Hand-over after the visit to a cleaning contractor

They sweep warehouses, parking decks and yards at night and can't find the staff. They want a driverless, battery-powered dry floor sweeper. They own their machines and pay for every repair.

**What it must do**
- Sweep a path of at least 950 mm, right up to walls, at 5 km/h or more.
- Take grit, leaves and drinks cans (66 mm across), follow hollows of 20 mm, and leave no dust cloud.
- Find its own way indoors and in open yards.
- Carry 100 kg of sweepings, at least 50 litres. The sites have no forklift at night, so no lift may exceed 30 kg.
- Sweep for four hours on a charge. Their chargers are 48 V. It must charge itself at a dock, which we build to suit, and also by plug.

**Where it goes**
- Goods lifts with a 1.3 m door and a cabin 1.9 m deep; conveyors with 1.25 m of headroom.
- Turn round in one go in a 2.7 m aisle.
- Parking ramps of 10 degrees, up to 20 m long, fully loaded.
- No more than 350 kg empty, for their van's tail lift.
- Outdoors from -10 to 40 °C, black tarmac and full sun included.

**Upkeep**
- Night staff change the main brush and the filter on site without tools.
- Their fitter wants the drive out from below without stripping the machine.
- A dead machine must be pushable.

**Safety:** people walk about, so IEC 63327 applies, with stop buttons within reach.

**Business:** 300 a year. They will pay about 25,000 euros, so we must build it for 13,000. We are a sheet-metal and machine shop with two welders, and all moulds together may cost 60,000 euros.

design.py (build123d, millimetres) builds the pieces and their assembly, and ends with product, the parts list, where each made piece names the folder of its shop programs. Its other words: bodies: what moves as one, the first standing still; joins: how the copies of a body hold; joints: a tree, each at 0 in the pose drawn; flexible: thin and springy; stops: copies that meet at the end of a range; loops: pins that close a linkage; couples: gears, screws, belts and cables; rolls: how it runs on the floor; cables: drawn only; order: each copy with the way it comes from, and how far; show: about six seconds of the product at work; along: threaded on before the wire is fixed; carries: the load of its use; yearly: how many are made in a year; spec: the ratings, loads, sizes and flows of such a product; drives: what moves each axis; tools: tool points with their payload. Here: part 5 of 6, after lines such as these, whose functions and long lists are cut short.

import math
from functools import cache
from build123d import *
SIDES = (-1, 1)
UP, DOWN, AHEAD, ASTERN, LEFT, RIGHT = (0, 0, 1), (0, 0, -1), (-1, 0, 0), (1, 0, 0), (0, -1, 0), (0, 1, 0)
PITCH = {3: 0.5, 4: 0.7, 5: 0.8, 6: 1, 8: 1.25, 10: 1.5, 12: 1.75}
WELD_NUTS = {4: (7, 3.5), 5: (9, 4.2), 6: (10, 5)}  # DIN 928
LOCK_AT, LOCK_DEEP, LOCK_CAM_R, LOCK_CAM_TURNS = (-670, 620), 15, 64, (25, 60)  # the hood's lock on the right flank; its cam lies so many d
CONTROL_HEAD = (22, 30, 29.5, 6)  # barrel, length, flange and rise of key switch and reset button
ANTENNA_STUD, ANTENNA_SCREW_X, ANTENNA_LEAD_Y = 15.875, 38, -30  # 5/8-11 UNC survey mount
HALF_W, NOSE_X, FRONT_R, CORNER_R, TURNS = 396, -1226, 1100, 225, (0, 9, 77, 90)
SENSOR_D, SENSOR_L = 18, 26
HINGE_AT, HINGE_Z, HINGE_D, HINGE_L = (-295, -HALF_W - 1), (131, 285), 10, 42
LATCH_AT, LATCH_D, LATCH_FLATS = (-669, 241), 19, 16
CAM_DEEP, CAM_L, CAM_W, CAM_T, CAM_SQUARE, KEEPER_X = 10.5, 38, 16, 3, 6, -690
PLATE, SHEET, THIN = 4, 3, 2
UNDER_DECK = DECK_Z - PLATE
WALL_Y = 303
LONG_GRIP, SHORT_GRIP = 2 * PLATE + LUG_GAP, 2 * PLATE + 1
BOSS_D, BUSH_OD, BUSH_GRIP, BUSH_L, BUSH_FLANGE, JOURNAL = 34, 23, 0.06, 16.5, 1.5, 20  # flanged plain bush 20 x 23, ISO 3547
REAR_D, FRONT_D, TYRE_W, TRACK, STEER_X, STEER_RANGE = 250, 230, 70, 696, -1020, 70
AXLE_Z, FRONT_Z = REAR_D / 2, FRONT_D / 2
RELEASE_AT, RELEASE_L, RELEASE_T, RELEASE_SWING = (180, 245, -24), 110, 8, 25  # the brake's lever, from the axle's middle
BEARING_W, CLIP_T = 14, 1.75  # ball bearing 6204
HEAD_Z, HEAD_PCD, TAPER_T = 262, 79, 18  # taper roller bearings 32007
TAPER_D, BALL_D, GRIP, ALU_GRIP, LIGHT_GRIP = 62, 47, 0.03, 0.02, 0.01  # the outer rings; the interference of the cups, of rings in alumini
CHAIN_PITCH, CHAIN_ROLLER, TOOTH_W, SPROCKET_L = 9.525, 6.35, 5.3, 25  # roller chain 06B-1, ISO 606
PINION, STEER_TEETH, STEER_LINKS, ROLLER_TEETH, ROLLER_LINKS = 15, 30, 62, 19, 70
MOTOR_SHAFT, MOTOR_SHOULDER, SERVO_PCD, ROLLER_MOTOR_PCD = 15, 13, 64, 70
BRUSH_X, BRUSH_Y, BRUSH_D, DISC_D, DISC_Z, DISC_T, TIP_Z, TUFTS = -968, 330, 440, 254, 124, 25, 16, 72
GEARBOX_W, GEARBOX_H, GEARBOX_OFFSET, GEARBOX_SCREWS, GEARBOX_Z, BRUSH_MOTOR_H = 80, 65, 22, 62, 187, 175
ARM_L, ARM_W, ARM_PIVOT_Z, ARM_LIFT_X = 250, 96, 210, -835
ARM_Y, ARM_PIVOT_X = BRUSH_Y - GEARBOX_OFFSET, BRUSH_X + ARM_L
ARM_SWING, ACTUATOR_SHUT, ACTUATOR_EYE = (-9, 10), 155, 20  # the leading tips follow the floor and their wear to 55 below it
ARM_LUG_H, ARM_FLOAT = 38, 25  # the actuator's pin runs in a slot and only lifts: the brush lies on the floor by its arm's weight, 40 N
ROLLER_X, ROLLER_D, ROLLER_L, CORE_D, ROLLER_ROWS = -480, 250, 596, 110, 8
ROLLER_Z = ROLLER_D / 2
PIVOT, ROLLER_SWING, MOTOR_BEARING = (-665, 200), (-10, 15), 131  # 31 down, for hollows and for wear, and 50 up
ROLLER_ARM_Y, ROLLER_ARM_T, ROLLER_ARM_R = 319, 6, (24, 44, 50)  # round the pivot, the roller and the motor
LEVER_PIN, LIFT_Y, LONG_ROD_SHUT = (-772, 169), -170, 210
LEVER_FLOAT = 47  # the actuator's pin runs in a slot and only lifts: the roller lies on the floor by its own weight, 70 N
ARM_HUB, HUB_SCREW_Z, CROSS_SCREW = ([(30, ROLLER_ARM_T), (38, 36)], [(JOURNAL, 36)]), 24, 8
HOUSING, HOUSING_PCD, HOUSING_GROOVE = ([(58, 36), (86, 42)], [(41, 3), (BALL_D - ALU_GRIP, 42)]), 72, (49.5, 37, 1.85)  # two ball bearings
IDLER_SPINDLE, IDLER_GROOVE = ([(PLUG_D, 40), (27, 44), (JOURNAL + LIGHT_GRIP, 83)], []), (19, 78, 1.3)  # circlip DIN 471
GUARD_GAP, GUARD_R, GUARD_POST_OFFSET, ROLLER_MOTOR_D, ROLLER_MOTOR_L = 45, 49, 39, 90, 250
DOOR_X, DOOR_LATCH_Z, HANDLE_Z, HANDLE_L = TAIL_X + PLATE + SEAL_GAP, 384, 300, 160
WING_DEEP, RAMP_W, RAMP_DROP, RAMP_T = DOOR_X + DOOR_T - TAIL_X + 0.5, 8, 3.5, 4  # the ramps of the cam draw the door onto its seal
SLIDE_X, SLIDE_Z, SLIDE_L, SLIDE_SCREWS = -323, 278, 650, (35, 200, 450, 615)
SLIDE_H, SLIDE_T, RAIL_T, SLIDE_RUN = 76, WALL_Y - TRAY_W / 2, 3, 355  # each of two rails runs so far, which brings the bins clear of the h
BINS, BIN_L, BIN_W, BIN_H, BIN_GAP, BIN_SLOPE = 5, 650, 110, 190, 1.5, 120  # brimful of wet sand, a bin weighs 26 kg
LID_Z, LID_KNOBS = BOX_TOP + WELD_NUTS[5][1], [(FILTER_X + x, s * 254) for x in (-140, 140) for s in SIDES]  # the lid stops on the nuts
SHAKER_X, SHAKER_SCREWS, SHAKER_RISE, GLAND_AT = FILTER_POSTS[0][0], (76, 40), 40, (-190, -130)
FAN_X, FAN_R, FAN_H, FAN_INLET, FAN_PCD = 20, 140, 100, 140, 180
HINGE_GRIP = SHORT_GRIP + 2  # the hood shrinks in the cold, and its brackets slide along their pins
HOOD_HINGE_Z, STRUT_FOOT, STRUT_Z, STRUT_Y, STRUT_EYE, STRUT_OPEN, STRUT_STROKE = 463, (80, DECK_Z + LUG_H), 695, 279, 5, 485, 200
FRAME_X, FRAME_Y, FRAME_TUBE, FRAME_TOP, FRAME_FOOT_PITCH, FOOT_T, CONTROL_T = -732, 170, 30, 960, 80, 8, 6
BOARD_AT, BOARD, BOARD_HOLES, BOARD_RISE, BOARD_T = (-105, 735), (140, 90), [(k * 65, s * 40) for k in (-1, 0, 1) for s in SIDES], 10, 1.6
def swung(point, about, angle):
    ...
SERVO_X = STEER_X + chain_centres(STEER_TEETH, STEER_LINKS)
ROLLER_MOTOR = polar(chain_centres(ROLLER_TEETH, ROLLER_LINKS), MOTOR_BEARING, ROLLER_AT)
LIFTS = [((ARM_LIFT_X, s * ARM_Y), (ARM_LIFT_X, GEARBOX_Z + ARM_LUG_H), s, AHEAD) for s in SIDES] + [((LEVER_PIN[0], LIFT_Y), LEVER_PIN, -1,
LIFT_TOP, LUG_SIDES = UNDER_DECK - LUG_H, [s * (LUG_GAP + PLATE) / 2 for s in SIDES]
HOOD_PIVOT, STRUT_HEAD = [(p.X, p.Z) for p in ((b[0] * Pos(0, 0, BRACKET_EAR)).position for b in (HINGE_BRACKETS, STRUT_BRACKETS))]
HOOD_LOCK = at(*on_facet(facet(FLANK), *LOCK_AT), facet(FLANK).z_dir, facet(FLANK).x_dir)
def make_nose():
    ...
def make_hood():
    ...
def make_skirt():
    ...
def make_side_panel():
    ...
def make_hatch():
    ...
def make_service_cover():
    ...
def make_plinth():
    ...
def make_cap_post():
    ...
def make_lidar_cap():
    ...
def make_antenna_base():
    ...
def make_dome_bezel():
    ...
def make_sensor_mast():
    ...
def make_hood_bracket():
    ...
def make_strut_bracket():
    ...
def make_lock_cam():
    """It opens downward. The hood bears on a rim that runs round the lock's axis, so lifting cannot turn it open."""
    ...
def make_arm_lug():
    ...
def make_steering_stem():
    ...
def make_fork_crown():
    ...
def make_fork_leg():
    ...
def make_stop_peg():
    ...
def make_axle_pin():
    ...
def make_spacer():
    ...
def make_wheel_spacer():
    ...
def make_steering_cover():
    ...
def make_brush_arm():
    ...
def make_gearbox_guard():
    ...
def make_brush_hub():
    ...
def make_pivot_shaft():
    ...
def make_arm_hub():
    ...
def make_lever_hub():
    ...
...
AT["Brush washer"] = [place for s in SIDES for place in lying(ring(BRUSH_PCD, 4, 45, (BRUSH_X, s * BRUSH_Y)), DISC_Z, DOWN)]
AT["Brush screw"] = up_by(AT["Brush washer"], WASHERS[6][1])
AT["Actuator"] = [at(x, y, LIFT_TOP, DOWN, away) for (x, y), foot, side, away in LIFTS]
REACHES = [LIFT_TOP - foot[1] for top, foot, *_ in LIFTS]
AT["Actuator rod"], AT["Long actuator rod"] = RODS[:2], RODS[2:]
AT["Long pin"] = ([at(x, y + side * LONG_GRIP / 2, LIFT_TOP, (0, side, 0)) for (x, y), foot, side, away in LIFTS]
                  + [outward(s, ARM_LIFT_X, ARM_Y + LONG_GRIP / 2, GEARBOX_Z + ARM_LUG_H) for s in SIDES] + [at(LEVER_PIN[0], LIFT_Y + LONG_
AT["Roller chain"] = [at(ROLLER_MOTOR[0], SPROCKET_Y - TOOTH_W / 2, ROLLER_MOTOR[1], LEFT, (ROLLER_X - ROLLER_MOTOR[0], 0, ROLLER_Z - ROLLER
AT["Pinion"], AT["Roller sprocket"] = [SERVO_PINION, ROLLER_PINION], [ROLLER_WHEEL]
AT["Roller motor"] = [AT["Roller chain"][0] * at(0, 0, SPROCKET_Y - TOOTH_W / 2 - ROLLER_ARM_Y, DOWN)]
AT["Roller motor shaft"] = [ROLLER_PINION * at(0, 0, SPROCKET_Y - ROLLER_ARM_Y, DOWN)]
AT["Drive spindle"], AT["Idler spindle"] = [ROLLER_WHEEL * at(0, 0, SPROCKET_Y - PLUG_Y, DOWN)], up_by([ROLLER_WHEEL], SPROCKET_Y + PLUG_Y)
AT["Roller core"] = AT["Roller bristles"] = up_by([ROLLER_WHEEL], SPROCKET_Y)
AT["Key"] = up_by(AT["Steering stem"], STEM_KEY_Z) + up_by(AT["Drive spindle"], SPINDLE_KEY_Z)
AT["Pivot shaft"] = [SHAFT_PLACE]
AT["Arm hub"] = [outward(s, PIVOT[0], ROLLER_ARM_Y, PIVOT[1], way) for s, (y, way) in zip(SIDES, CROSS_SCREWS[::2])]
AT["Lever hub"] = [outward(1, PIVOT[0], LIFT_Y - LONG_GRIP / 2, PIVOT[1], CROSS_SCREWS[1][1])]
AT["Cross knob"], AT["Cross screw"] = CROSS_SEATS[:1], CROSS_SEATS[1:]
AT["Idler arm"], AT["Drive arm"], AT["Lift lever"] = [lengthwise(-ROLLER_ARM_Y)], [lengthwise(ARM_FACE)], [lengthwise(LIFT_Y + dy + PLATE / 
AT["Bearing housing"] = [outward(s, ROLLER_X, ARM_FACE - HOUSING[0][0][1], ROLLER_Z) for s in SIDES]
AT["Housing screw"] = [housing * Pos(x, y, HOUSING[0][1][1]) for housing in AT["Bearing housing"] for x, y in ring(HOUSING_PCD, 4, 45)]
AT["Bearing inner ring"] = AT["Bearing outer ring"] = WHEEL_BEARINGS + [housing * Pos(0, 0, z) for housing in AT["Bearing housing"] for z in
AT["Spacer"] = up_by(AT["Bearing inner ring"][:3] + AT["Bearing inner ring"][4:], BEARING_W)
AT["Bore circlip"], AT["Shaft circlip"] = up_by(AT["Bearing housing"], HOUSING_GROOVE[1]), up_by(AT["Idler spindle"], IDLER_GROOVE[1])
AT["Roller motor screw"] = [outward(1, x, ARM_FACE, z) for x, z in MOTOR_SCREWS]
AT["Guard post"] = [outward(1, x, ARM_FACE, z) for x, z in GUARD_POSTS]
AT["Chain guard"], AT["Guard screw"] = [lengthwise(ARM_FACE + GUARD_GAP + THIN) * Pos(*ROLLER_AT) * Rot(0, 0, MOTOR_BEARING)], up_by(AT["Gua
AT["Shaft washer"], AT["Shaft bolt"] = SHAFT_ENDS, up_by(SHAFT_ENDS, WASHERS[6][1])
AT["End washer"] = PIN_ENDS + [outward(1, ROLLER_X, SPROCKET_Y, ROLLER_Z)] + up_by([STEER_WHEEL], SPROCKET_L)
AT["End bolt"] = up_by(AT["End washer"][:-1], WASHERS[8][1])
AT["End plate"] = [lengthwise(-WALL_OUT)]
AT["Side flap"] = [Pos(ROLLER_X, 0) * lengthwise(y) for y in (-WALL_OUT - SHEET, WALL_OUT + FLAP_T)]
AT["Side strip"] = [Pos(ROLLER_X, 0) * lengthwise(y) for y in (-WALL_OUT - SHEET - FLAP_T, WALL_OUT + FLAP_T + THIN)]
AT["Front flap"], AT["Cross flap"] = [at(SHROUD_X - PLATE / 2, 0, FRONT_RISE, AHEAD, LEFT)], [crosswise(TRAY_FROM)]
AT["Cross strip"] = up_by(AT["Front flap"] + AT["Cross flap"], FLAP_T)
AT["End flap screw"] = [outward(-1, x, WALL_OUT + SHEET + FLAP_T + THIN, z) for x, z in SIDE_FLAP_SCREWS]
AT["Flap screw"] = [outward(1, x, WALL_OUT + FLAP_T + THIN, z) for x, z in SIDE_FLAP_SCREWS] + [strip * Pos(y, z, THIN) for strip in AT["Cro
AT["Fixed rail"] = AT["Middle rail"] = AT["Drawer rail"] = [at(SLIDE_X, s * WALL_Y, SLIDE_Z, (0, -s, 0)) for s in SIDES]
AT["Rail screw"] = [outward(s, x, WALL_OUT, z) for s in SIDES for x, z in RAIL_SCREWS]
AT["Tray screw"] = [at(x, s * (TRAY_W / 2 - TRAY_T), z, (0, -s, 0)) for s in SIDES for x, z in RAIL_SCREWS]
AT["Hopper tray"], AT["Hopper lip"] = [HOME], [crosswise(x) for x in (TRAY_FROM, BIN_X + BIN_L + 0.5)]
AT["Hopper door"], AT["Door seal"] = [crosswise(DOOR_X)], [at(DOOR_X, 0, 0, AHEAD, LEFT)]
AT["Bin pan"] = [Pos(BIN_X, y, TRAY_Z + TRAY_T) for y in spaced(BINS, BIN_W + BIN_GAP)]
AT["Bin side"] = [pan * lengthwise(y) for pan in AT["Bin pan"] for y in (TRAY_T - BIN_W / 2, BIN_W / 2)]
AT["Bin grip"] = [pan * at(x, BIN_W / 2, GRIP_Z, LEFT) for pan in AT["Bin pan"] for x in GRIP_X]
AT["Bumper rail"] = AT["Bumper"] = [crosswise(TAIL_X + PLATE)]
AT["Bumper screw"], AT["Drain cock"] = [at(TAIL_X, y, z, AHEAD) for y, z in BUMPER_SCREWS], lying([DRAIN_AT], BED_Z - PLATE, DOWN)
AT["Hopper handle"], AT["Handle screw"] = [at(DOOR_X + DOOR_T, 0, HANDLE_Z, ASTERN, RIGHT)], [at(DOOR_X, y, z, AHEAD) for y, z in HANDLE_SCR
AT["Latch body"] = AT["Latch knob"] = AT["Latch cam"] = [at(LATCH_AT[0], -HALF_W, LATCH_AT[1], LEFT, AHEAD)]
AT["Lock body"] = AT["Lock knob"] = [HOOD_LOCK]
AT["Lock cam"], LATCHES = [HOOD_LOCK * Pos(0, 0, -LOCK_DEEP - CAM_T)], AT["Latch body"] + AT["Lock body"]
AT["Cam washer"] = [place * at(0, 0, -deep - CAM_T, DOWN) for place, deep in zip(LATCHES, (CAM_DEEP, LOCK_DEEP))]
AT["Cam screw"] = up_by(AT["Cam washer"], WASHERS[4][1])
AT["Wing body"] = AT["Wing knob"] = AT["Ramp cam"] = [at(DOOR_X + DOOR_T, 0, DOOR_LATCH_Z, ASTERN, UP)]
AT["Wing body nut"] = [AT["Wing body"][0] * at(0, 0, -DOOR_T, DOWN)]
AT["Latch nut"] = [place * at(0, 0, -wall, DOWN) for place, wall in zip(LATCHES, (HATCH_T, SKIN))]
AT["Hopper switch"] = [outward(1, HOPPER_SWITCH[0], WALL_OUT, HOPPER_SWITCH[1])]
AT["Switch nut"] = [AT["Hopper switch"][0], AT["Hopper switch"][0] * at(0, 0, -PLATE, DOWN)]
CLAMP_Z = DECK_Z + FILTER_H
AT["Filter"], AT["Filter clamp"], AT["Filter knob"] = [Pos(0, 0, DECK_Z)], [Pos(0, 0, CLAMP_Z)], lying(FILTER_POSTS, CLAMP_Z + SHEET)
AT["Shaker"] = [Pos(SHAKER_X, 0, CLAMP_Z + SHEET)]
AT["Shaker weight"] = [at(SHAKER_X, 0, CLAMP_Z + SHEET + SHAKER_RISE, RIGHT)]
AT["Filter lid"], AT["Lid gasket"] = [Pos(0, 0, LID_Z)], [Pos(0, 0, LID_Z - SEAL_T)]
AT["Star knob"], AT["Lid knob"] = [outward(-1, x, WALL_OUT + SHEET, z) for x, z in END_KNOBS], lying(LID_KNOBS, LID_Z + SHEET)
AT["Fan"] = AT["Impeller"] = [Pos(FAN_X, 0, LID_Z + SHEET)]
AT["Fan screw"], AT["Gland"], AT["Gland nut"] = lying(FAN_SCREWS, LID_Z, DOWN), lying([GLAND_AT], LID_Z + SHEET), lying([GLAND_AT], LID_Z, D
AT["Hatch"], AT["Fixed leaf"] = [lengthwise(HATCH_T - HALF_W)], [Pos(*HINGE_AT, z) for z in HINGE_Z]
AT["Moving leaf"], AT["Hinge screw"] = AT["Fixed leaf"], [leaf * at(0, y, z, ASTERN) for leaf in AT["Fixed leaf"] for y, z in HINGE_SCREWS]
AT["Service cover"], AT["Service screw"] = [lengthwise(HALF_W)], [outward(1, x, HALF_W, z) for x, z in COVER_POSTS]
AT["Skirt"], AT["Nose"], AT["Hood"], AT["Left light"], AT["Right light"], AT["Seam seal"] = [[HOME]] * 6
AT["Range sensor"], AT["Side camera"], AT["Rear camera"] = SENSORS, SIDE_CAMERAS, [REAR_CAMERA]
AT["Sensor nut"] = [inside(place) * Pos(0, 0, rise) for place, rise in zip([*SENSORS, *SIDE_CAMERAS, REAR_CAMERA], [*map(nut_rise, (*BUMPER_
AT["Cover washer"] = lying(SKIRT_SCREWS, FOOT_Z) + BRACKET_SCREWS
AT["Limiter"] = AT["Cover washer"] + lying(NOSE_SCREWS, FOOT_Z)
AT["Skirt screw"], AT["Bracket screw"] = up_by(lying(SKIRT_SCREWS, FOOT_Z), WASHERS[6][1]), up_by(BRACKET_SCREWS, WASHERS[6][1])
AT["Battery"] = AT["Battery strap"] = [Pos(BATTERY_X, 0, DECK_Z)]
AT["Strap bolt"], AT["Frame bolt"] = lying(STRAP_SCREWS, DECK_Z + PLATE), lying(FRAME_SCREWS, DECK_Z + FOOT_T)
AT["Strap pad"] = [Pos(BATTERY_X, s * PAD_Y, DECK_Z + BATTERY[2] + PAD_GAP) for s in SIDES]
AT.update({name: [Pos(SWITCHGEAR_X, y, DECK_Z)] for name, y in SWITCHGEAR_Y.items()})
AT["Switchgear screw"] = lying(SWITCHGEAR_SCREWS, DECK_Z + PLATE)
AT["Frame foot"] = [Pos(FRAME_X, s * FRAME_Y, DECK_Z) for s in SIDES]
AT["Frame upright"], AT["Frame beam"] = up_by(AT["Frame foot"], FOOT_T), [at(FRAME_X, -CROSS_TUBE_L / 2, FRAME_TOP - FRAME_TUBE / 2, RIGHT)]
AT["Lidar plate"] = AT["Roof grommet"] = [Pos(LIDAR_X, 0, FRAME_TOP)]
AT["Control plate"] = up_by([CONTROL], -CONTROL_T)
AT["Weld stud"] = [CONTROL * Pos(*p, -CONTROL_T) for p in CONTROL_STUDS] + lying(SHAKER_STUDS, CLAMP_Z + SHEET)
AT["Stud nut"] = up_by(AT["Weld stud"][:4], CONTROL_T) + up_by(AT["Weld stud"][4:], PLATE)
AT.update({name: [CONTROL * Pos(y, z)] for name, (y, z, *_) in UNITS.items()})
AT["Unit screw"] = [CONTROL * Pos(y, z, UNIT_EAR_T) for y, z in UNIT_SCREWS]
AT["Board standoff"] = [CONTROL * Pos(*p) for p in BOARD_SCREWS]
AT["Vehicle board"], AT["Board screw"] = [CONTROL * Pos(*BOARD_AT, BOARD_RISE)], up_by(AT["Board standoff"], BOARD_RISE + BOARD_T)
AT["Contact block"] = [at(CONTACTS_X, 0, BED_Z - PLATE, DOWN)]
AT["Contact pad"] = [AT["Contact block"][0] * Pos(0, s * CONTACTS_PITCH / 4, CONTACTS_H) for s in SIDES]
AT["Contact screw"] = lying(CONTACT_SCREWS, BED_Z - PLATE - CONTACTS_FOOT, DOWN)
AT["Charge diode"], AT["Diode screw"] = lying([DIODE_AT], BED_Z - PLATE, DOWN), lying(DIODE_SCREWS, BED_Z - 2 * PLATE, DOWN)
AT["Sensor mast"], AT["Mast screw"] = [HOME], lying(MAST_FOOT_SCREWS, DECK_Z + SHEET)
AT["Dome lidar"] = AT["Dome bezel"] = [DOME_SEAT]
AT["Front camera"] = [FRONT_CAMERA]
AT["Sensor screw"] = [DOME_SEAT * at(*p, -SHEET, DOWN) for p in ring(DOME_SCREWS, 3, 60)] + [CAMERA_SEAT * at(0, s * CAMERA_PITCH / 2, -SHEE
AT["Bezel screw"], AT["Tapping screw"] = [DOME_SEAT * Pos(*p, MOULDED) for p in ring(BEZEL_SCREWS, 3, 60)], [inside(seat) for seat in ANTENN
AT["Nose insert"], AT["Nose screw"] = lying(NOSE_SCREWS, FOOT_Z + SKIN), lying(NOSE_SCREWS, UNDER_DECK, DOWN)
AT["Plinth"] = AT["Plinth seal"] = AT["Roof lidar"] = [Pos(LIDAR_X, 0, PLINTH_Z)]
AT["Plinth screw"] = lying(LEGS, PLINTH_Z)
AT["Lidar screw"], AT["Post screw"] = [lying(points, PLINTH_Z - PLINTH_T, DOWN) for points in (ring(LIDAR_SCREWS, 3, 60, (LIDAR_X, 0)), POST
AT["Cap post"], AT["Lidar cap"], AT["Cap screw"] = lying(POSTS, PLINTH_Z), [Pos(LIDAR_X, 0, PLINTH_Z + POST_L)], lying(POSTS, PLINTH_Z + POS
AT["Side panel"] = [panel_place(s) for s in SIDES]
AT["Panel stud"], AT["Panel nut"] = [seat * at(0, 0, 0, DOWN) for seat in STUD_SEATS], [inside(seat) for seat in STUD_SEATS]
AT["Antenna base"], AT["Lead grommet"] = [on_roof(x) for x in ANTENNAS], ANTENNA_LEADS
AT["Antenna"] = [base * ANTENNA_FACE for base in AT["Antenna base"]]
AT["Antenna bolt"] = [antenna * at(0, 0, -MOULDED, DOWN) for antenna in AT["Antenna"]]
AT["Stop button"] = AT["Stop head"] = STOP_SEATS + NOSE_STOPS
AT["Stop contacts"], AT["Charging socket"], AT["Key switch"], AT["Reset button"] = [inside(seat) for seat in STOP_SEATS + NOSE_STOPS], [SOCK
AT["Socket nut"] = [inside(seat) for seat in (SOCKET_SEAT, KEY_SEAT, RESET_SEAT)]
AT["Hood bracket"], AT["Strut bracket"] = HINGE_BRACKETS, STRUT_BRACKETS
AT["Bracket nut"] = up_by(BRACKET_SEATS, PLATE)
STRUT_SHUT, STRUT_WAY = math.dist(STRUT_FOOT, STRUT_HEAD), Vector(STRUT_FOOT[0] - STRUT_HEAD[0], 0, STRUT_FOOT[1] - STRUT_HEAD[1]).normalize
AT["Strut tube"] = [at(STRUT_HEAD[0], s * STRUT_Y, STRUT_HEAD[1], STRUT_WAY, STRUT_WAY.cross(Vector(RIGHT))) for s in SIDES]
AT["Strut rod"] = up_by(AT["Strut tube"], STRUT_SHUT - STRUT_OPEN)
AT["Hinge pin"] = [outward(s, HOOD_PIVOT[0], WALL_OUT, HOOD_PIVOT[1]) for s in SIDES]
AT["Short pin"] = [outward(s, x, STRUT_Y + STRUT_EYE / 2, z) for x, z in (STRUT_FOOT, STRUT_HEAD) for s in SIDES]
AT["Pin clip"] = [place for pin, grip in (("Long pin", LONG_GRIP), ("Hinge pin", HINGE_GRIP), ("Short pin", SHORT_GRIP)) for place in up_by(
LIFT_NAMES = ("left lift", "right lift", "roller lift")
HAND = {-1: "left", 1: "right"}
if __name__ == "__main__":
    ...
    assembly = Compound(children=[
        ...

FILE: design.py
        *[place * make_steering_stem() for place in AT["Steering stem"]],  # Steering stem
        *[place * make_fork_crown() for place in AT["Fork crown"]],  # Fork crown
        *[place * make_fork_leg() for place in AT["Fork leg"]],  # Fork leg
        *[place * make_stop_peg() for place in AT["Stop peg"]],  # Stop peg
        *[place * make_key() for place in AT["Key"]],  # Key
        *[place * make_sprocket(STEER_TEETH, JOURNAL, 45) for place in AT["Steering sprocket"]],  # Steering sprocket
        *[place * make_hex_bolt(8, 16) for place in AT["Magnet bolt"]],  # Magnet bolt
        *[place * make_steering_servo() for place in AT["Steering servo"]],  # Steering servo
        *[place * make_motor_shaft() for place in AT["Servo shaft"]],  # Servo shaft
        *[place * make_button_screw(6, 16) for place in AT["Servo screw"]],  # Servo screw
        *[place * make_sprocket(PINION, MOTOR_SHAFT, 34) for place in AT["Pinion"]],  # Pinion
        *[place * make_chain(STEER_TEETH, STEER_LINKS) for place in AT["Steering chain"]],  # Steering chain
        *[place * make_steering_cover() for place in AT["Steering cover"]],  # Steering cover
        *[place * make_button_screw(4, 6) for place in AT["Cover screw"]],  # Cover screw
        *[place * make_encoder() for place in AT["Steering encoder"]],  # Steering encoder
        *[place * make_button_screw(3, 8) for place in AT["Encoder screw"]],  # Encoder screw
        *[place * make_nut(3, 5.5, 4) for place in AT["Encoder nut"]],  # Encoder nut
        *[place * make_front_rim() for place in AT["Front rim"]],  # Front rim
        *[place * make_tyre(FRONT_D) for place in AT["Front tyre"]],  # Front tyre
        *[place * make_bearing_ring(JOURNAL, 28.6) for place in AT["Bearing inner ring"]],  # Bearing inner ring
        *[place * make_bearing_ring(29.2, BALL_D) for place in AT["Bearing outer ring"]],  # Bearing outer ring
        *[place * make_wheel_spacer() for place in AT["Wheel spacer"]],  # Wheel spacer
        *[place * make_spacer() for place in AT["Spacer"]],  # Spacer
        *[place * make_axle_pin() for place in AT["Axle pin"]],  # Axle pin
        *[place * make_washer(8) for place in AT["End washer"]],  # End washer
        *[place * make_hex_bolt(8, 16) for place in AT["End bolt"]],  # End bolt
        *[place * make_washer(6) for place in AT["Shaft washer"]],  # Shaft washer
        *[place * make_hex_bolt(6, 12) for place in AT["Shaft bolt"]],  # Shaft bolt
        *[place * make_brush_arm() for place in AT["Brush arm"]],  # Brush arm
        *[place * make_arm_lug() for place in AT["Arm lug"]],  # Arm lug
        *[place * make_gearbox_guard() for place in AT["Gearbox guard"]],  # Gearbox guard
        *[place * make_brush_motor() for place in AT["Brush motor"]],  # Brush motor
        *[place * make_motor_shaft() for place in AT["Brush shaft"]],  # Brush shaft
        *[place * make_button_screw(6, 12) for place in AT["Brush motor screw"]],  # Brush motor screw
        *[place * make_brush_hub() for place in AT["Brush hub"]],  # Brush hub
        *[place * make_brush_disc() for place in AT["Brush disc"]],  # Brush disc
        *[place * make_bristles() for place in AT["Brush bristles"]],  # Brush bristles
        *[place * make_washer(6) for place in AT["Brush washer"]],  # Brush washer
        *[place * make_button_screw(6, 40) for place in AT["Brush screw"]],  # Brush screw
        *[place * make_actuator() for place in AT["Actuator"]],  # Actuator
        *[place * make_actuator_rod(ACTUATOR_SHUT) for place in AT["Actuator rod"]],  # Actuator rod
        *[place * make_actuator_rod(LONG_ROD_SHUT) for place in AT["Long actuator rod"]],  # Long actuator rod
        *[place * make_clevis_pin(LONG_GRIP) for place in AT["Long pin"]],  # Long pin
        *[place * make_clevis_pin(HINGE_GRIP) for place in AT["Hinge pin"]],  # Hinge pin
        *[place * make_clevis_pin(SHORT_GRIP) for place in AT["Short pin"]],  # Short pin
        *[place * make_e_clip() for place in AT["Pin clip"]],  # Pin clip
        *[place * make_pivot_shaft() for place in AT["Pivot shaft"]],  # Pivot shaft
        *[place * make_arm_hub() for place in AT["Arm hub"]],  # Arm hub
        *[place * make_lever_hub() for place in AT["Lever hub"]],  # Lever hub
        *[place * make_drive_arm() for place in AT["Drive arm"]],  # Drive arm
        *[place * make_idler_arm() for place in AT["Idler arm"]],  # Idler arm
        *[place * make_lift_lever() for place in AT["Lift lever"]],  # Lift lever
        *[place * make_cap_screw(CROSS_SCREW, 40) for place in AT["Cross screw"]],  # Cross screw
        *[place * make_star_knob(CROSS_SCREW, 40) for place in AT["Cross knob"]],  # Cross knob
        *[place * make_bearing_housing() for place in AT["Bearing housing"]],  # Bearing housing
        *[place * make_button_screw(6, 12) for place in AT["Housing screw"]],  # Housing screw
        *[place * make_circlip(HOUSING_GROOVE[0], -4.4, CLIP_T) for place in AT["Bore circlip"]],  # Bore circlip
        *[place * make_circlip(IDLER_GROOVE[0], 2.6, 1.2) for place in AT["Shaft circlip"]],  # Shaft circlip
        *[place * make_drive_spindle() for place in AT["Drive spindle"]],  # Drive spindle
        *[place * make_idler_spindle() for place in AT["Idler spindle"]],  # Idler spindle
        *[place * make_roller_core() for place in AT["Roller core"]],  # Roller core
        *[place * make_roller_bristles() for place in AT["Roller bristles"]],  # Roller bristles
        *[place * make_roller_motor() for place in AT["Roller motor"]],  # Roller motor
        *[place * make_motor_shaft() for place in AT["Roller motor shaft"]],  # Roller motor shaft
        *[place * make_button_screw(6, 16) for place in AT["Roller motor screw"]],  # Roller motor screw
        *[place * make_sprocket(ROLLER_TEETH, JOURNAL, 40) for place in AT["Roller sprocket"]],  # Roller sprocket
        *[place * make_chain(ROLLER_TEETH, ROLLER_LINKS) for place in AT["Roller chain"]],  # Roller chain
        *[place * make_standoff(6, GUARD_GAP, ROLLER_ARM_T) for place in AT["Guard post"]],  # Guard post
        *[place * make_chain_guard() for place in AT["Chain guard"]],  # Chain guard
        *[place * make_button_screw(6, 10) for place in AT["Guard screw"]],  # Guard screw
        *[place * make_end_plate() for place in AT["End plate"]],  # End plate
        *[place * make_star_knob(6, 12) for place in AT["Star knob"]],  # Star knob
        *[place * make_side_flap() for place in AT["Side flap"]],  # Side flap
        *[place * make_front_flap() for place in AT["Front flap"]],  # Front flap
        *[place * make_cross_flap() for place in AT["Cross flap"]],  # Cross flap
        *[place * make_side_strip() for place in AT["Side strip"]],  # Side strip
        *[place * make_cross_strip() for place in AT["Cross strip"]],  # Cross strip
        *[place * make_button_screw(4, 10) for place in AT["Flap screw"]],  # Flap screw
        *[place * make_button_screw(4, 12) for place in AT["End flap screw"]],  # End flap screw
        *[place * make_fixed_rail() for place in AT["Fixed rail"]],  # Fixed rail
        *[place * make_middle_rail() for place in AT["Middle rail"]],  # Middle rail
        *[place * make_drawer_rail() for place in AT["Drawer rail"]],  # Drawer rail
        *[place * make_button_screw(6, 8) for place in AT["Rail screw"]],  # Rail screw
        *[place * make_button_screw(6, 8) for place in AT["Tray screw"]],  # Tray screw
        *[place * make_hopper_tray() for place in AT["Hopper tray"]],  # Hopper tray
        *[place * make_hopper_lip() for place in AT["Hopper lip"]],  # Hopper lip
        *[place * make_hopper_door() for place in AT["Hopper door"]],  # Hopper door
        *[place * make_door_seal() for place in AT["Door seal"]],  # Door seal
        *[place * make_handle() for place in AT["Hopper handle"]],  # Hopper handle
        *[place * make_button_screw(6, 12) for place in AT["Handle screw"]],  # Handle screw
        *[place * make_latch_body(WING_DEEP) for place in AT["Wing body"]],  # Wing body
        *[place * make_nut(LATCH_D, 22, 3) for place in AT["Wing body nut"]],  # Wing body nut
        *[place * make_wing_knob() for place in AT["Wing knob"]],  # Wing knob
        *[place * make_ramp_cam() for place in AT["Ramp cam"]],  # Ramp cam
        *[place * make_bin_pan() for place in AT["Bin pan"]],  # Bin pan
        *[place * make_bin_side() for place in AT["Bin side"]],  # Bin side
        *[place * make_bin_grip() for place in AT["Bin grip"]],  # Bin grip
        *[place * make_drain_cock() for place in AT["Drain cock"]],  # Drain cock
        *[place * make_bumper_rail() for place in AT["Bumper rail"]],  # Bumper rail
        *[place * make_bumper() for place in AT["Bumper"]],  # Bumper
        *[place * make_button_screw(6, 12) for place in AT["Bumper screw"]],  # Bumper screw
        *[place * make_latch_body(CAM_DEEP) for place in AT["Latch body"]],  # Latch body
        *[place * make_nut(LATCH_D, 22, 3) for place in AT["Latch nut"]],  # Latch nut
        *[place * make_latch_knob(CAM_DEEP) for place in AT["Latch knob"]],  # Latch knob
        *[place * make_latch_body(LOCK_DEEP) for place in AT["Lock body"]],  # Lock body
        *[place * make_latch_knob(LOCK_DEEP) for place in AT["Lock knob"]],  # Lock knob
        *[place * make_latch_cam() for place in AT["Latch cam"]],  # Latch cam
        *[place * make_lock_cam() for place in AT["Lock cam"]],  # Lock cam
        *[place * make_washer(4) for place in AT["Cam washer"]],  # Cam washer
        *[place * make_button_screw(4, 8) for place in AT["Cam screw"]],  # Cam screw
        *[place * make_hopper_switch() for place in AT["Hopper switch"]],  # Hopper switch
        *[place * make_nut(SENSOR_D, 24, 4) for place in AT["Switch nut"]],  # Switch nut
        *[place * make_filter() for place in AT["Filter"]],  # Filter
        *[place * make_filter_clamp() for place in AT["Filter clamp"]],  # Filter clamp
        *[place * make_star_knob(6, 90) for place in AT["Filter knob"]],  # Filter knob
        *[place * make_shaker() for place in AT["Shaker"]],  # Shaker
        *[place * make_shaker_weight() for place in AT["Shaker weight"]],  # Shaker weight
        *[place * make_filter_lid() for place in AT["Filter lid"]],  # Filter lid
        *[place * make_lid_gasket() for place in AT["Lid gasket"]],  # Lid gasket
        *[place * make_star_knob(5, 10) for place in AT["Lid knob"]],  # Lid knob
        *[place * make_fan() for place in AT["Fan"]],  # Fan
        *[place * make_impeller() for place in AT["Impeller"]],  # Impeller
        *[place * make_button_screw(6, 10) for place in AT["Fan screw"]],  # Fan screw
        *[place * make_gland() for place in AT["Gland"]],  # Gland
        *[place * make_nut(16, 19, 2.8) for place in AT["Gland nut"]],  # Gland nut
        *[place * make_hatch() for place in AT["Hatch"]],  # Hatch
        *[place * make_fixed_leaf() for place in AT["Fixed leaf"]],  # Fixed leaf
        *[place * make_moving_leaf() for place in AT["Moving leaf"]],  # Moving leaf
        *[place * make_button_screw(4, 8) for place in AT["Hinge screw"]],  # Hinge screw
        *[place * make_service_cover() for place in AT["Service cover"]],  # Service cover
        *[place * make_button_screw(6, 10) for place in AT["Service screw"]],  # Service screw
        *[place * make_skirt() for place in AT["Skirt"]],  # Skirt
        *[place * make_left_light() for place in AT["Left light"]],  # Left light
        *[place * make_right_light() for place in AT["Right light"]],  # Right light
        *[place * make_panel_head(SENSOR_D, SENSOR_L, 23, 2) for place in AT["Range sensor"]],  # Range sensor
        *[place * make_panel_head(SENSOR_D, SENSOR_L, 23, 2) for place in AT["Side camera"]],  # Side camera
        *[place * make_panel_head(SENSOR_D, SENSOR_L, 23, 2) for place in AT["Rear camera"]],  # Rear camera
        *[place * make_nut(SENSOR_D, 24, 4) for place in AT["Sensor nut"]],  # Sensor nut
        *[place * make_washer(6) for place in AT["Cover washer"]],  # Cover washer
        *[place * make_button_screw(6, 16) for place in AT["Skirt screw"]],  # Skirt screw
        *[place * make_limiter() for place in AT["Limiter"]],  # Limiter
        *[place * make_battery() for place in AT["Battery"]],  # Battery
        *[place * make_battery_strap() for place in AT["Battery strap"]],  # Battery strap
        *[place * make_hex_bolt(8, 16) for place in AT["Strap bolt"]],  # Strap bolt
        *[place * make_strap_pad() for place in AT["Strap pad"]],  # Strap pad
        *[place * make_switchgear((22, 0)) for place in AT["Main fuse"]],  # Main fuse
        *[place * make_switchgear((22, 22)) for place in AT["Isolator"]],  # Isolator
        *[place * make_switchgear((22, 12)) for place in AT["Contactor"]],  # Contactor
        *[place * make_button_screw(4, 8) for place in AT["Switchgear screw"]],  # Switchgear screw
        *[place * make_frame_foot() for place in AT["Frame foot"]],  # Frame foot
        *[place * make_frame_upright() for place in AT["Frame upright"]],  # Frame upright
        *[place * make_frame_beam() for place in AT["Frame beam"]],  # Frame beam
        *[place * make_lidar_plate() for place in AT["Lidar plate"]],  # Lidar plate
        *[place * make_hex_bolt(8, 20) for place in AT["Frame bolt"]],  # Frame bolt
        *[place * make_control_plate() for place in AT["Control plate"]],  # Control plate
        *[place * make_stud() for place in AT["Weld stud"]],  # Weld stud
        *[place * make_nut(5, 8, 5, 11.8) for place in AT["Stud nut"]],  # Stud nut
        *[place * make_unit("Computer") for place in AT["Computer"]],  # Computer
        *[place * make_unit("Network switch") for place in AT["Network switch"]],  # Network switch
        *[place * make_unit("Safety relay") for place in AT["Safety relay"]],  # Safety relay
        *[place * make_unit("Positioning receiver") for place in AT["Positioning receiver"]],  # Positioning receiver
        *[place * make_unit("Converter 24 V") for place in AT["Converter 24 V"]],  # Converter 24 V
        *[place * make_unit("Converter 12 V") for place in AT["Converter 12 V"]],  # Converter 12 V
        *[place * make_unit("Steering drive") for place in AT["Steering drive"]],  # Steering drive
        *[place * make_unit("Brush drive") for place in AT["Brush drive"]],  # Brush drive
        *[place * make_unit("Traction drive") for place in AT["Traction drive"]],  # Traction drive
        *[place * make_unit("Fuse box") for place in AT["Fuse box"]],  # Fuse box
        *[place * make_button_screw(4, 8) for place in AT["Unit screw"]],  # Unit screw
        *[place * make_standoff(3, BOARD_RISE, CONTROL_T) for place in AT["Board standoff"]],  # Board standoff
        *[place * make_vehicle_board() for place in AT["Vehicle board"]],  # Vehicle board
        *[place * make_button_screw(3, 6) for place in AT["Board screw"]],  # Board screw
        *[place * make_contact_block() for place in AT["Contact block"]],  # Contact block
        *[place * make_contact_pad() for place in AT["Contact pad"]],  # Contact pad
        *[place * make_cap_screw(4, 12) for place in AT["Contact screw"]],  # Contact screw
        *[place * make_charge_diode() for place in AT["Charge diode"]],  # Charge diode
        *[place * make_button_screw(4, 8) for place in AT["Diode screw"]],  # Diode screw
        *[place * make_sensor_mast() for place in AT["Sensor mast"]],  # Sensor mast
        *[place * make_button_screw(6, 12) for place in AT["Mast screw"]],  # Mast screw
        *[place * make_dome_lidar() for place in AT["Dome lidar"]],  # Dome lidar
        *[place * make_dome_bezel() for place in AT["Dome bezel"]],  # Dome bezel
        *[place * make_front_camera() for place in AT["Front camera"]],  # Front camera
        *[place * make_button_screw(3, 8) for place in AT["Sensor screw"]],  # Sensor screw
        *[place * make_button_screw(3, 6) for place in AT["Bezel screw"]],  # Bezel screw
        *[place * make_tapping_screw() for place in AT["Tapping screw"]],  # Tapping screw
        *[place * make_nose() for place in AT["Nose"]],  # Nose
        *[place * make_insert() for place in AT["Nose insert"]],  # Nose insert
        *[place * make_cap_screw(6, 16) for place in AT["Nose screw"]],  # Nose screw
        *[place * make_seam_seal() for place in AT["Seam seal"]],  # Seam seal
        *[place * make_plinth_seal() for place in AT["Plinth seal"]],  # Plinth seal
        *[place * make_plinth() for place in AT["Plinth"]],  # Plinth
        *[place * make_cap_screw(5, 75) for place in AT["Plinth screw"]],  # Plinth screw
        *[place * make_lidar() for place in AT["Roof lidar"]],  # Roof lidar
        *[place * make_button_screw(3, 10) for place in AT["Lidar screw"]],  # Lidar screw
        *[place * make_cap_post() for place in AT["Cap post"]],  # Cap post
        *[place * make_lidar_cap() for place in AT["Lidar cap"]],  # Lidar cap
        *[place * make_sunk_screw(4, 10) for place in AT["Cap screw"]],  # Cap screw
        *[place * make_button_screw(4, 10) for place in AT["Post screw"]],  # Post screw
        *[place * make_hood() for place in AT["Hood"]],  # Hood
        *[place * make_side_panel() for place in AT["Side panel"]],  # Side panel

        *[place * make_stud() for place in AT["Panel stud"]],  # Panel stud
        *[place * make_nut(5, 8, 5, 11.8) for place in AT["Panel nut"]],  # Panel nut
        *[place * make_lead_grommet() for place in AT["Lead grommet"]],  # Lead grommet
        *[place * make_antenna_base() for place in AT["Antenna base"]],  # Antenna base
        *[place * make_antenna() for place in AT["Antenna"]],  # Antenna
        *[place * make_hex_bolt(ANTENNA_STUD, 16) for place in AT["Antenna bolt"]],  # Antenna bolt
        *[place * make_panel_head(22, 13, 29.5, 11) for place in AT["Stop button"]],  # Stop button
        *[place * make_stop_head() for place in AT["Stop head"]],  # Stop head
        *[place * make_stop_contacts() for place in AT["Stop contacts"]],  # Stop contacts
        *[place * make_panel_head(22, 30, 34, 16) for place in AT["Charging socket"]],  # Charging socket
        *[place * make_key_switch() for place in AT["Key switch"]],  # Key switch
        *[place * make_panel_head(*CONTROL_HEAD) for place in AT["Reset button"]],  # Reset button
        *[place * make_nut(22, 26, 2.5) for place in AT["Socket nut"]],  # Socket nut
        *[place * make_hood_bracket() for place in AT["Hood bracket"]],  # Hood bracket
        *[place * make_strut_bracket() for place in AT["Strut bracket"]],  # Strut bracket
        *[place * make_button_screw(6, 20) for place in AT["Bracket screw"]],  # Bracket screw
        *[place * make_nut(6, 10, 7) for place in AT["Bracket nut"]],  # Bracket nut
        *[place * make_strut_tube() for place in AT["Strut tube"]],  # Strut tube
        *[place * make_strut_rod() for place in AT["Strut rod"]],  # Strut rod
    ])


# ---------------------------------------------------------------- the product
STEEL, ALU_SHEET, ALU_BAR = "mild steel S235", "aluminium 5052-H32", "aluminium 6061-T6"
POWDER, GREY_PAINT, ZINC, BLACK, RUBBER, SHELL, CYAN = "black paint", "#4a4b4e paint", "zinc steel", "black plastic", "black rubber", "white plastic", "#22e4f2 plastic"
TRANSAXLE = "transaxle: motor 48 V 800 W, 25:1 gearbox with differential, spring-applied brake with a hand release, and encoder"
SERVO = "servo motor 48 V 200 W with encoder and 50:1 planetary gearbox"
BRUSH_MOTOR = "gear motor 48 V 90 W, 30:1 spur gearbox, 90 rpm"
ROLLER_GEARMOTOR = "gear motor 48 V 800 W, 5:1 planetary gearbox, 560 rpm"
ACTUATOR = "self-locking lift actuator 12 V 36 W with settable end switches, 1500 N, 6 mm/s, stroke 50, pins 155, or 210 with the long rod"
FAN, SHAKER = "centrifugal fan with its motor, 48 V 300 W, 3000 rpm, 900 m3/h", "vibration motor 48 V 40 W, 3000 rpm"
REAR_WHEEL, FRONT_WHEEL = "solid rubber drive wheel 250 x 70, four M10 on a 100 circle", "solid rubber wheel 230 x 70, seats for two 47 mm bearings"
SIDE_BRUSH, ROLLER = "sweeper side brush 440", "sweeper main brush 250 x 596, eight chevron rows"
TAPER_BEARING, BALL_BEARING = "taper roller bearing 32007, 35 x 62 x 18", "sealed ball bearing 6204-2RS, 20 x 47 x 14"
STRUT = "gas spring with eyes 8/18, stroke 200, length 485, 100 N"
LATCH, HINGE = "quarter-turn knob latch 19, locked by a key, cam 38", "steel hinge 10 x 42, one leaf to weld and one to screw"
LOCK = "quarter-turn knob latch 19 with a long body, locked by a key, without cam"
WING_LATCH = "quarter-turn compression latch 19 with wing, detent and ramped cam 38 x 4"
SLIDE = "heavy-duty three-part ball bearing slide 76 x 19 x 650, travel 710, with end stops and a hold-out detent, 160 kg a pair"
BUMPER = "pressure-sensitive safety bumper 24 V, 53 x 100 x 520, four-wire, on an aluminium rail"
STOP, CONTACTS = "twist-release emergency stop switch 24 V, 22 mm, 40 mm head, two NC contacts", "dock charging contacts 58 V 40 A"


def made(folder, material=STEEL, finish=POWDER):
    return {"folder": folder, "material": material, "finish": finish}


def bought(name, material, finish, grams, *threads):
    return {"bought": name, "material": material, "finish": finish, "grams": grams, **({"threads": list(threads)} if threads else {})}


def female(d, start, end, pitch=None):
    return {"male": False, "d": d, "pitch": pitch or PITCH[d], "from": list(start), "to": list(end)}


def male(d, z0, z1, pitch=None):
    return {**female(d, (0, 0, z0), (0, 0, z1), pitch), "male": True}


def tapped(d, points, z, depth, pitch=None):
    return [female(d, (x, y, z), (x, y, z + depth), pitch) for x, y in points]


def large_washer(d):
    across, t = WASHERS[d]
    return bought(f"large washer ISO7093 M{d}, {across} x {t}", "steel", ZINC, round(0.0055 * across ** 2 * t, 1))


def weld_nut(d):
    across, height = WELD_NUTS[d]
    return bought(f"square weld nut DIN 928 M{d}", "mild steel S235", POWDER, round(0.00785 * (across ** 2 - 0.6 * d ** 2) * height, 1), *tapped(d, [(0, 0)], 0, height))


def locked_bolt(d, length):
    return bought(f"hexagon bolt M{d} x {length}, class 8.8, with a locking patch to DIN 267-28", "steel", ZINC, round(0.0052 * d ** 2 * (length + 2.4 * d), 1), male(d, 0, -length))


def standoff(d, length, stud, grams):
    return bought(f"male-female hexagon standoff M{d} x {length} + {stud}", "brass", "brass", grams, male(d, 0, -stud), *tapped(d, [(0, 0)], length, -2 * d))


SHAFT_THREAD = tapped(6, [(0, 0)], MOTOR_SHOULDER + SPROCKET_L - 0.5, -15)[0]
FLANGE_NUT = bought("serrated flange nut M5, class 8, zinc plated, DIN 6923", "steel, class 8", ZINC, 2.1, *tapped(5, [(0, 0)], 0, 5))
SENSOR_NUT = bought("hex lock nut M18x1, 24 across flats, 4 high", "brass", "nickel", 6, *tapped(SENSOR_D, [(0, 0)], 0, 4, 1))
FISHEYE = bought("fisheye camera M18, 12 V 1 W over coax", "aluminium", "black paint", 35, male(SENSOR_D, 0, -SENSOR_L, 1))


def copies(*names):
    """Copies by name: "Lug" is all of them, "Lug 9 10" two, "Lug 1-8" a run."""
    listed = []
    for name in names:
        piece = max((piece for piece in AT if f"{name} ".startswith(f"{piece} ")), key=len)
        runs = [[int(k) for k in run.split("-")] for run in name[len(piece):].split()] or [[1, len(AT[piece])]]
        listed += [f"{piece}-{k}" for run in runs for k in range(run[0], run[-1] + 1)]
    return listed


def half(side, *names):
    """The left or the right copies."""
    return [copy for listed in map(copies, names) for copy in (listed[:len(listed) // 2] if side < 0 else listed[len(listed) // 2:])]


def joined(kind, to, *names):
    return [[copy, to, kind] for copy in copies(*names)]


def paired(kind, a, b):
    return [[one, other, kind] for one, other in zip(copies(*a.split(", ")), copies(*b.split(", ")))]


def joint(name, on, point, axis, span=None, kind="hinge", **more):
    return {"name": name, "type": kind, "on": on, "moves": name, "at": list(point), "axis": list(axis), **({"range": [round(v, 1) for v in span]} if span else {}), **more}


def drive(name, by, rated, peak, speed, **more):
    return {"joint": name, "by": by, "rated": rated, "peak": peak, "speed": speed, **more}


def put(way, travel, *names, **more):
    return {"put": [copy for name in names for copy in ([name] if name[0] == "@" else copies(name))], "from": [round(v, 4) for v in way], "travel": travel, **more}


def fit(travel, *names):
    """Steps for screws, nuts and washers: each comes along its own axis."""
    steps = []
    for name in names:
        ways = {}
        for copy in copies(name):
            piece, number = copy.rsplit("-", 1)
            ways.setdefault(tuple(round(v, 4) + 0 for v in Plane(AT[piece][int(number) - 1]).z_dir), []).append(copy)
        steps += [{"put": listed, "from": list(way), "travel": travel} for way, listed in ways.items()]
    return steps


def group(name, first, *steps):
    return {"group": name, "steps": [{"put": copies(*first.split(", "))}, *steps]}


NUMBER = {-1: 1, 1: 2}


def stroke(k, pivot, swing):
    """How far an actuator's rod runs from its drawn place over a swing."""
    (x, y), foot, *_ = LIFTS[k]
    return sorted(math.dist((x, LIFT_TOP), swung(foot, pivot, angle)) - REACHES[k] for angle in swing)


STROKES = [stroke(k, (ARM_PIVOT_X, ARM_PIVOT_Z), [-angle for angle in ARM_SWING]) for k in (0, 1)] + [stroke(2, PIVOT, ROLLER_SWING)]
STRUT_ARMS = math.dist(HOOD_PIVOT, STRUT_FOOT), math.dist(HOOD_PIVOT, STRUT_HEAD)
HOOD_OPEN = sum(k * math.degrees(math.acos((STRUT_ARMS[0] ** 2 + STRUT_ARMS[1] ** 2 - length ** 2) / (2 * math.prod(STRUT_ARMS)))) for k, length in ((1, STRUT_OPEN), (-1, STRUT_SHUT)))
HATCH_OPEN = 174
LIFT_RODS, LIFTED = copies("Actuator rod", "Long actuator rod"), ("left arm", "right arm", "roller arms")
FLOATS = [("left float", DOWN, ARM_FLOAT, "Arm lug-1"), ("right float", DOWN, ARM_FLOAT, "Arm lug-3"), ("roller float", UP, LEVER_FLOAT, "Lift lever-1")]  # a pin in its slot
LOWERED = [round(v, 1) for v in (STROKES[0][1], STROKES[1][1], STROKES[2][0])]
UNLATCHED = {"hopper latch": 90}

BODIES = {
    "frame": copies("Deck"),
    **{f"{HAND[s]} wheel": half(s, "Half shaft", "Wheel hub", "Hub washer", "Hub bolt", "Rear rim", "Rear tyre", "Wheel bolt") for s in SIDES},
    "steering": copies("Steering stem", "Fork crown", "Fork leg", "Stop peg", "Taper cone", "Stem nut", "Key 1", "Steering sprocket", "End washer 1 2 8", "End bolt 1 2", "Magnet bolt",
                       "Axle pin 1", "Spacer 1 2", "Wheel spacer", "Bearing inner ring 1 2"),
    "front wheel": copies("Front rim", "Front tyre", "Bearing outer ring 1 2"),
    "steering servo": copies("Servo shaft", "Pinion 1", "Shaft washer 1", "Shaft bolt 1"),
    **{f"{HAND[s]} arm": half(s, "Brush arm", "Arm lug", "Gearbox guard", "Axle pin 2 3", "End washer 3-6", "End bolt 3-6", "Brush motor", "Brush motor screw") for s in SIDES},
    **{f"{HAND[s]} brush": half(s, "Brush shaft", "Brush hub", "Shaft washer 2 3", "Shaft bolt 2 3", "Brush disc", "Brush bristles", "Brush washer", "Brush screw") for s in SIDES},
    "roller arms": copies("Pivot shaft", "Arm hub", "Lever hub", "Cross screw", "Cross knob", "Drive arm", "Idler arm", "Lift lever", "Bearing housing", "Housing screw", "Bearing outer ring 3-6",
                          "Bore circlip", "Roller motor", "Roller motor screw", "Roller chain", "Guard post", "Chain guard", "Guard screw"),
    "roller": copies("Roller core", "Roller bristles", "Drive spindle", "Idler spindle", "Bearing inner ring 3-6", "Shaft circlip", "Spacer 3-5", "Key 2", "Roller sprocket", "End washer 7", "End bolt 7"),
    "roller motor": copies("Roller motor shaft", "Pinion 2", "Shaft washer 4", "Shaft bolt 4"),
    **{name + " case": [case] for name, case in zip(LIFT_NAMES, copies("Actuator"))}, **{name: [ram] for name, ram in zip(LIFT_NAMES, LIFT_RODS)},
    **{name: copies(f"Long pin {k}", f"Pin clip {k}") for k, (name, *_) in enumerate(FLOATS, 4)},
    "brake release": copies("Brake lever"),
    "fan": copies("Impeller"),
    "shaker": copies("Shaker weight"),
    **{f"{HAND[s]} slide": half(s, "Middle rail") for s in SIDES},
    "hopper": copies("Hopper tray", "Hopper lip", "Hopper door", "Door seal", "Hopper handle", "Handle screw", "Wing body", "Wing body nut", "Drawer rail", "Tray screw", "Bin pan", "Bin side", "Bin grip"),
    "hopper latch": copies("Wing knob", "Ramp cam"),
    "hatch": copies("Hatch", "Moving leaf", "Latch body", "Latch nut 1"),
    "hatch latch": copies("Latch knob", "Latch cam", "Cam washer 1", "Cam screw 1"),
    "hood lock": copies("Lock knob", "Lock cam", "Cam washer 2", "Cam screw 2"),
    "hood": copies("Hood", "Side panel", "Panel stud", "Panel nut", "Antenna base", "Antenna", "Antenna bolt", "Tapping screw", "Stop button 1 2", "Stop head 1 2", "Stop contacts 1 2", "Charging socket",
                   "Key switch", "Reset button", "Rear camera", "Sensor nut 13", "Socket nut", "Hood bracket", "Strut bracket", "Limiter 9-16", "Cover washer 9-16", "Bracket screw", "Bracket nut", "Lead grommet", "Short pin 3 4", "Pin clip 11 12"),
    **{f"{HAND[s]} strut{end}": half(s, piece) for s in SIDES for end, piece in (("", "Strut tube"), (" rod", "Strut rod"))},
}

JOINTS = [
    *[joint(f"{HAND[s]} wheel", "frame", (0, s * TRACK / 2, AXLE_Z), LEFT) for s in SIDES],
    joint("steering", "frame", (STEER_X, 0, HEAD_Z), UP, (-STEER_RANGE, STEER_RANGE)),
    joint("front wheel", "steering", (STEER_X, 0, FRONT_Z), LEFT),
    joint("steering servo", "frame", (SERVO_X, 0, UNDER_DECK), UP),
    *[joint(f"{HAND[s]} arm", "frame", (ARM_PIVOT_X, s * ARM_Y, ARM_PIVOT_Z), RIGHT) for s in SIDES],
    *[joint(f"{HAND[s]} brush", f"{HAND[s]} arm", (BRUSH_X, s * BRUSH_Y, GEARBOX_Z), (0, 0, s)) for s in SIDES],
    joint("roller arms", "frame", (PIVOT[0], 0, PIVOT[1]), LEFT),
    joint("roller", "roller arms", (ROLLER_X, 0, ROLLER_Z), RIGHT),
    joint("roller motor", "roller arms", (ROLLER_MOTOR[0], ROLLER_ARM_Y, ROLLER_MOTOR[1]), RIGHT),
    *[joint(name + " case", "frame", (*top, LIFT_TOP), RIGHT) for name, (top, *_) in zip(LIFT_NAMES, LIFTS)],
    *[joint(name, name + " case", (*top, LIFT_TOP), DOWN, span, "slide", after={pin + ".slide": 0}) for name, (top, *_), span, (pin, *_) in zip(LIFT_NAMES, LIFTS, STROKES, FLOATS)],
    *[joint(pin, arm, (foot[0], top[1], foot[1]), way, (0, length), "turn-slide", about=list(RIGHT), after={name: low}, holds_by="load")  # the floor moves it
      for (pin, way, length, _), arm, (top, foot, *_), name, low in zip(FLOATS, LIFTED, LIFTS, LIFT_NAMES, LOWERED)],
    joint("brake release", "frame", AT["Brake lever"][0].position, DOWN, (0, RELEASE_SWING), holds_by=["Brake lever-1", "Transaxle-1"]),
    joint("fan", "frame", (FAN_X, 0, LID_Z + FAN_H), DOWN),
    joint("shaker", "frame", (SHAKER_X, 0, CLAMP_Z + SHEET + SHAKER_RISE), LEFT),
    joint("left slide", "frame", (0, -WALL_Y, SLIDE_Z), ASTERN, (0, SLIDE_RUN), "slide", after=UNLATCHED),
    joint("right slide", "frame", (0, WALL_Y, SLIDE_Z), ASTERN, (0, SLIDE_RUN), "slide", after={**UNLATCHED, "left slide": SLIDE_RUN}),
    joint("hopper", "left slide", (0, 0, SLIDE_Z), ASTERN, (0, SLIDE_RUN), "slide", after={**UNLATCHED, "left slide": SLIDE_RUN, "right slide": SLIDE_RUN}),
    joint("hopper latch", "hopper", (DOOR_X, 0, DOOR_LATCH_Z), ASTERN, (0, 90), holds_by=["Wing knob-1", "Wing body-1"]),
    joint("hatch", "frame", (*HINGE_AT, HINGE_Z[0]), UP, (0, HATCH_OPEN), after={"hatch latch": 90}, holds_by="hand"),
    joint("hatch latch", "hatch", (LATCH_AT[0], -HALF_W, LATCH_AT[1]), RIGHT, (0, 90), holds_by=["Latch knob-1", "Latch body-1"]),
    joint("hood", "frame", (HOOD_PIVOT[0], 0, HOOD_PIVOT[1]), RIGHT, (0, HOOD_OPEN - 0.05), after={"hood lock": 90}),
    joint("hood lock", "frame", HOOD_LOCK.position, Plane(HOOD_LOCK).z_dir, (0, 90), holds_by=["Lock knob-1", "Lock body-1"]),
    *[joint(f"{HAND[s]} strut", "hood", (STRUT_HEAD[0], s * STRUT_Y, STRUT_HEAD[1]), RIGHT) for s in SIDES],
    *[joint(f"{HAND[s]} strut rod", f"{HAND[s]} strut", (STRUT_HEAD[0], s * STRUT_Y, STRUT_HEAD[1]), STRUT_WAY, (STRUT_OPEN - STRUT_STROKE - STRUT_SHUT, STRUT_OPEN - STRUT_SHUT), "slide") for s in SIDES],
]

JOINS = [  # plates and bosses are MIG welded in a jig, tight all round the hopper's chamber and the filter box; nuts are projection welded, studs by capacitor discharge
    *joined("weld", "Deck-1", "Left wall", "Right wall", "Front bulkhead", "Mouth bulkhead", "Tail frame", "Nose beam", "Lug", "Filter box wall", "Battery stop"),
    *[join for wall in ("Left wall-1", "Right wall-1") for join in joined("weld", wall, "Front bulkhead", "Mouth bulkhead", "Tail frame", "Shroud", "Hopper bed")],
    *joined("weld", "Front bulkhead-1", "Nose beam"), *joined("weld", "Left wall-1", "Hinge post", "Hatch keeper", "Pivot boss 1", "Arm tube 1"), *joined("weld", "Right wall-1", "Pivot boss 2", "Arm tube 2"),
    *joined("weld", "Filter box rim-1", "Filter box wall"), *joined("weld", "Fork crown-1", "Steering stem", "Fork leg", "Stop peg"),
    *joined("weld", "Brush arm-1", "Arm lug 1 2", "Gearbox guard 1"), *joined("weld", "Brush arm-2", "Arm lug 3 4", "Gearbox guard 2"),
    *paired("weld", "Arm hub", "Idler arm, Drive arm"), *joined("weld", "Lever hub-1", "Lift lever"),
    *joined("weld", "Front bulkhead-1", "Gusset", "Tube stay"), *paired("weld", "Tube stay", "Arm tube"), *joined("weld", "Right wall-1", "Cover post"),
    *paired("weld", "Axle pad", "Left wall, Right wall"), *paired("weld", "Hopper guide", "Left wall, Right wall"),
    *joined("weld", "Deck-1", "Nut plate M6", "Nut plate M8"), *joined("weld", "Left wall-1", "Weld nut M6"), *joined("weld", "Filter box rim-1", "Weld nut M5 5-8"),
    *joined("weld", "Lidar plate-1", "Weld nut M5 1-4"), *joined("weld", "End plate-1", "Weld nut M4"),
    *joined("weld", "Frame upright-1", "Weld stud 1 2"), *joined("weld", "Frame upright-2", "Weld stud 3 4"), *joined("weld", "Filter clamp-1", "Weld stud 5-8"),
    *joined("weld", "Hopper tray-1", "Hopper lip", "Hopper door"), *joined("weld", "Hatch-1", "Moving leaf"),
    *[[f"Bin side-{k + 1}", f"Bin pan-{k // 2 + 1}", "weld"] for k in range(2 * BINS)], *joined("rests", "Hopper tray-1", "Bin pan"),
    *[[grip, side, "weld"] for k in range(1, 2 * BINS, 2) for grip in copies(f"Bin grip {k} {k + 1}") for side in copies(f"Bin side {k} {k + 1}")],
    *paired("weld", "Frame upright", "Frame foot"), *joined("weld", "Frame beam-1", "Frame upright", "Lidar plate"),
    *paired("press", "Bush", "Pivot boss, Arm tube, Arm tube"), *joined("press", "Steering head-1", "Taper cup", "Stem seal"), *joined("press", "Steering stem-1", "Taper cone"),
    *paired("press", "Bearing outer ring", "Front rim, Front rim, Bearing housing 1 1 2 2"), *paired("press", "Bearing inner ring 3-6", "Idler spindle 1 1, Drive spindle 1 1"),
    *joined("snap", "Skirt-1", "Left light", "Right light"), *joined("snap", "Nose-1", "Seam seal"), *joined("press", "Nose-1", "Nose insert"), *joined("weld", "Side panel-1", "Panel stud 1-6"), *joined("weld", "Side panel-2", "Panel stud 7-12"),
    *joined("glue", "Hopper door-1", "Door seal"), *joined("glue", "Filter lid-1", "Lid gasket"), *joined("glue", "Plinth-1", "Plinth seal"),

    *joined("glue", "Battery strap-1", "Strap pad"), *joined("glue", "Bumper rail-1", "Bumper"),
]


def clipped(*numbers):
    return [put(-Plane(AT["Pin clip"][k - 1]).x_dir, 15, f"Pin clip {k}") for k in numbers]


def keyed(k):
    return put(Plane(AT["Key"][k - 1]).x_dir, 20, f"Key {k}")


def brush_arm_steps(s):
    k, out = NUMBER[s], (0, s, 0)
    return [put(DOWN, 300, f"Actuator {k}", f"Actuator rod {k}"), *fit(40, f"Long pin {k}"), *clipped(k),
            group(f"{HAND[s]} arm", f"Brush arm {k}", put(UP, 60, f"Arm lug {2 * k - 1} {2 * k}"), put(AHEAD, 20, f"Gearbox guard {k}"), put(UP, 80, f"Brush motor {k}", f"Brush shaft {k}"),
                  *fit(30, f"Brush motor screw {4 * k - 3}-{4 * k}", f"Brush hub {k}", f"Shaft washer {k + 1}", f"Shaft bolt {k + 1}")),
            put(AHEAD, 550, f"@{HAND[s]} arm"), put(out, 110, f"Axle pin {k + 1}"), *fit(25, f"End washer {2 * k + 1} {2 * k + 2}", f"End bolt {2 * k + 1} {2 * k + 2}"),
            *fit(40, f"Long pin {k + 3}"), *clipped(k + 3)]


def roller_bearing_steps(s, spindle):
    k, out = NUMBER[s], (0, s, 0)
    inner, outer = [put(out, 50, f"Bearing inner ring {n}", f"Bearing outer ring {n}") for n in (2 * k + 1, 2 * k + 2)]
    return [*fit(50, f"Arm hub {k}", f"Bearing housing {k}", f"Housing screw {4 * k - 3}-{4 * k}"), inner, put(out, 40, f"Spacer {k + 2}"), outer,
            put(out, 30, f"Bore circlip {k}"), put((0, -s, 0), 90, spindle)]


ORDER = [  # screws on what turns or shakes, and those that clamp rubber or plastic, go in with medium thread locker
    {"put": ["Deck-1"]}, *fit(20, "Nut plate M6", "Nut plate M8"), put(DOWN, 60, "Right wall"), put(DOWN, 400, "Mouth bulkhead"), put(DOWN, 400, "Shroud"),
    group("left wall", "Left wall", *fit(20, "Weld nut M6")), put(LEFT, 100, "@left wall"), *fit(100, "Cover post"),
    *[step for s in SIDES for step in (put((0, s, 0), 20, f"Axle pad {NUMBER[s]}"), put((0, -s, 0), 30, f"Hopper guide {NUMBER[s]}"))],
    put(DOWN, 160, "Hopper bed"), put(ASTERN, 80, "Tail frame"),
    group("bulkhead", "Front bulkhead", put(ASTERN, 100, "Gusset"), put(DOWN, 50, "Tube stay")), put(AHEAD, 110, "@bulkhead"), put(DOWN, 60, "Lug 1-6"), put(DOWN, 150, "Nose beam"), *fit(100, "Pivot boss", "Arm tube"), put(LEFT, 60, "Hinge post", "Hatch keeper"),
    put(UP, 60, "Lug 7 8", "Battery stop", "Filter box wall 1"), put(UP, 180, "Filter box wall 2"), put(UP, 30, "Filter box rim"), *fit(20, "Weld nut M5 5-8"),
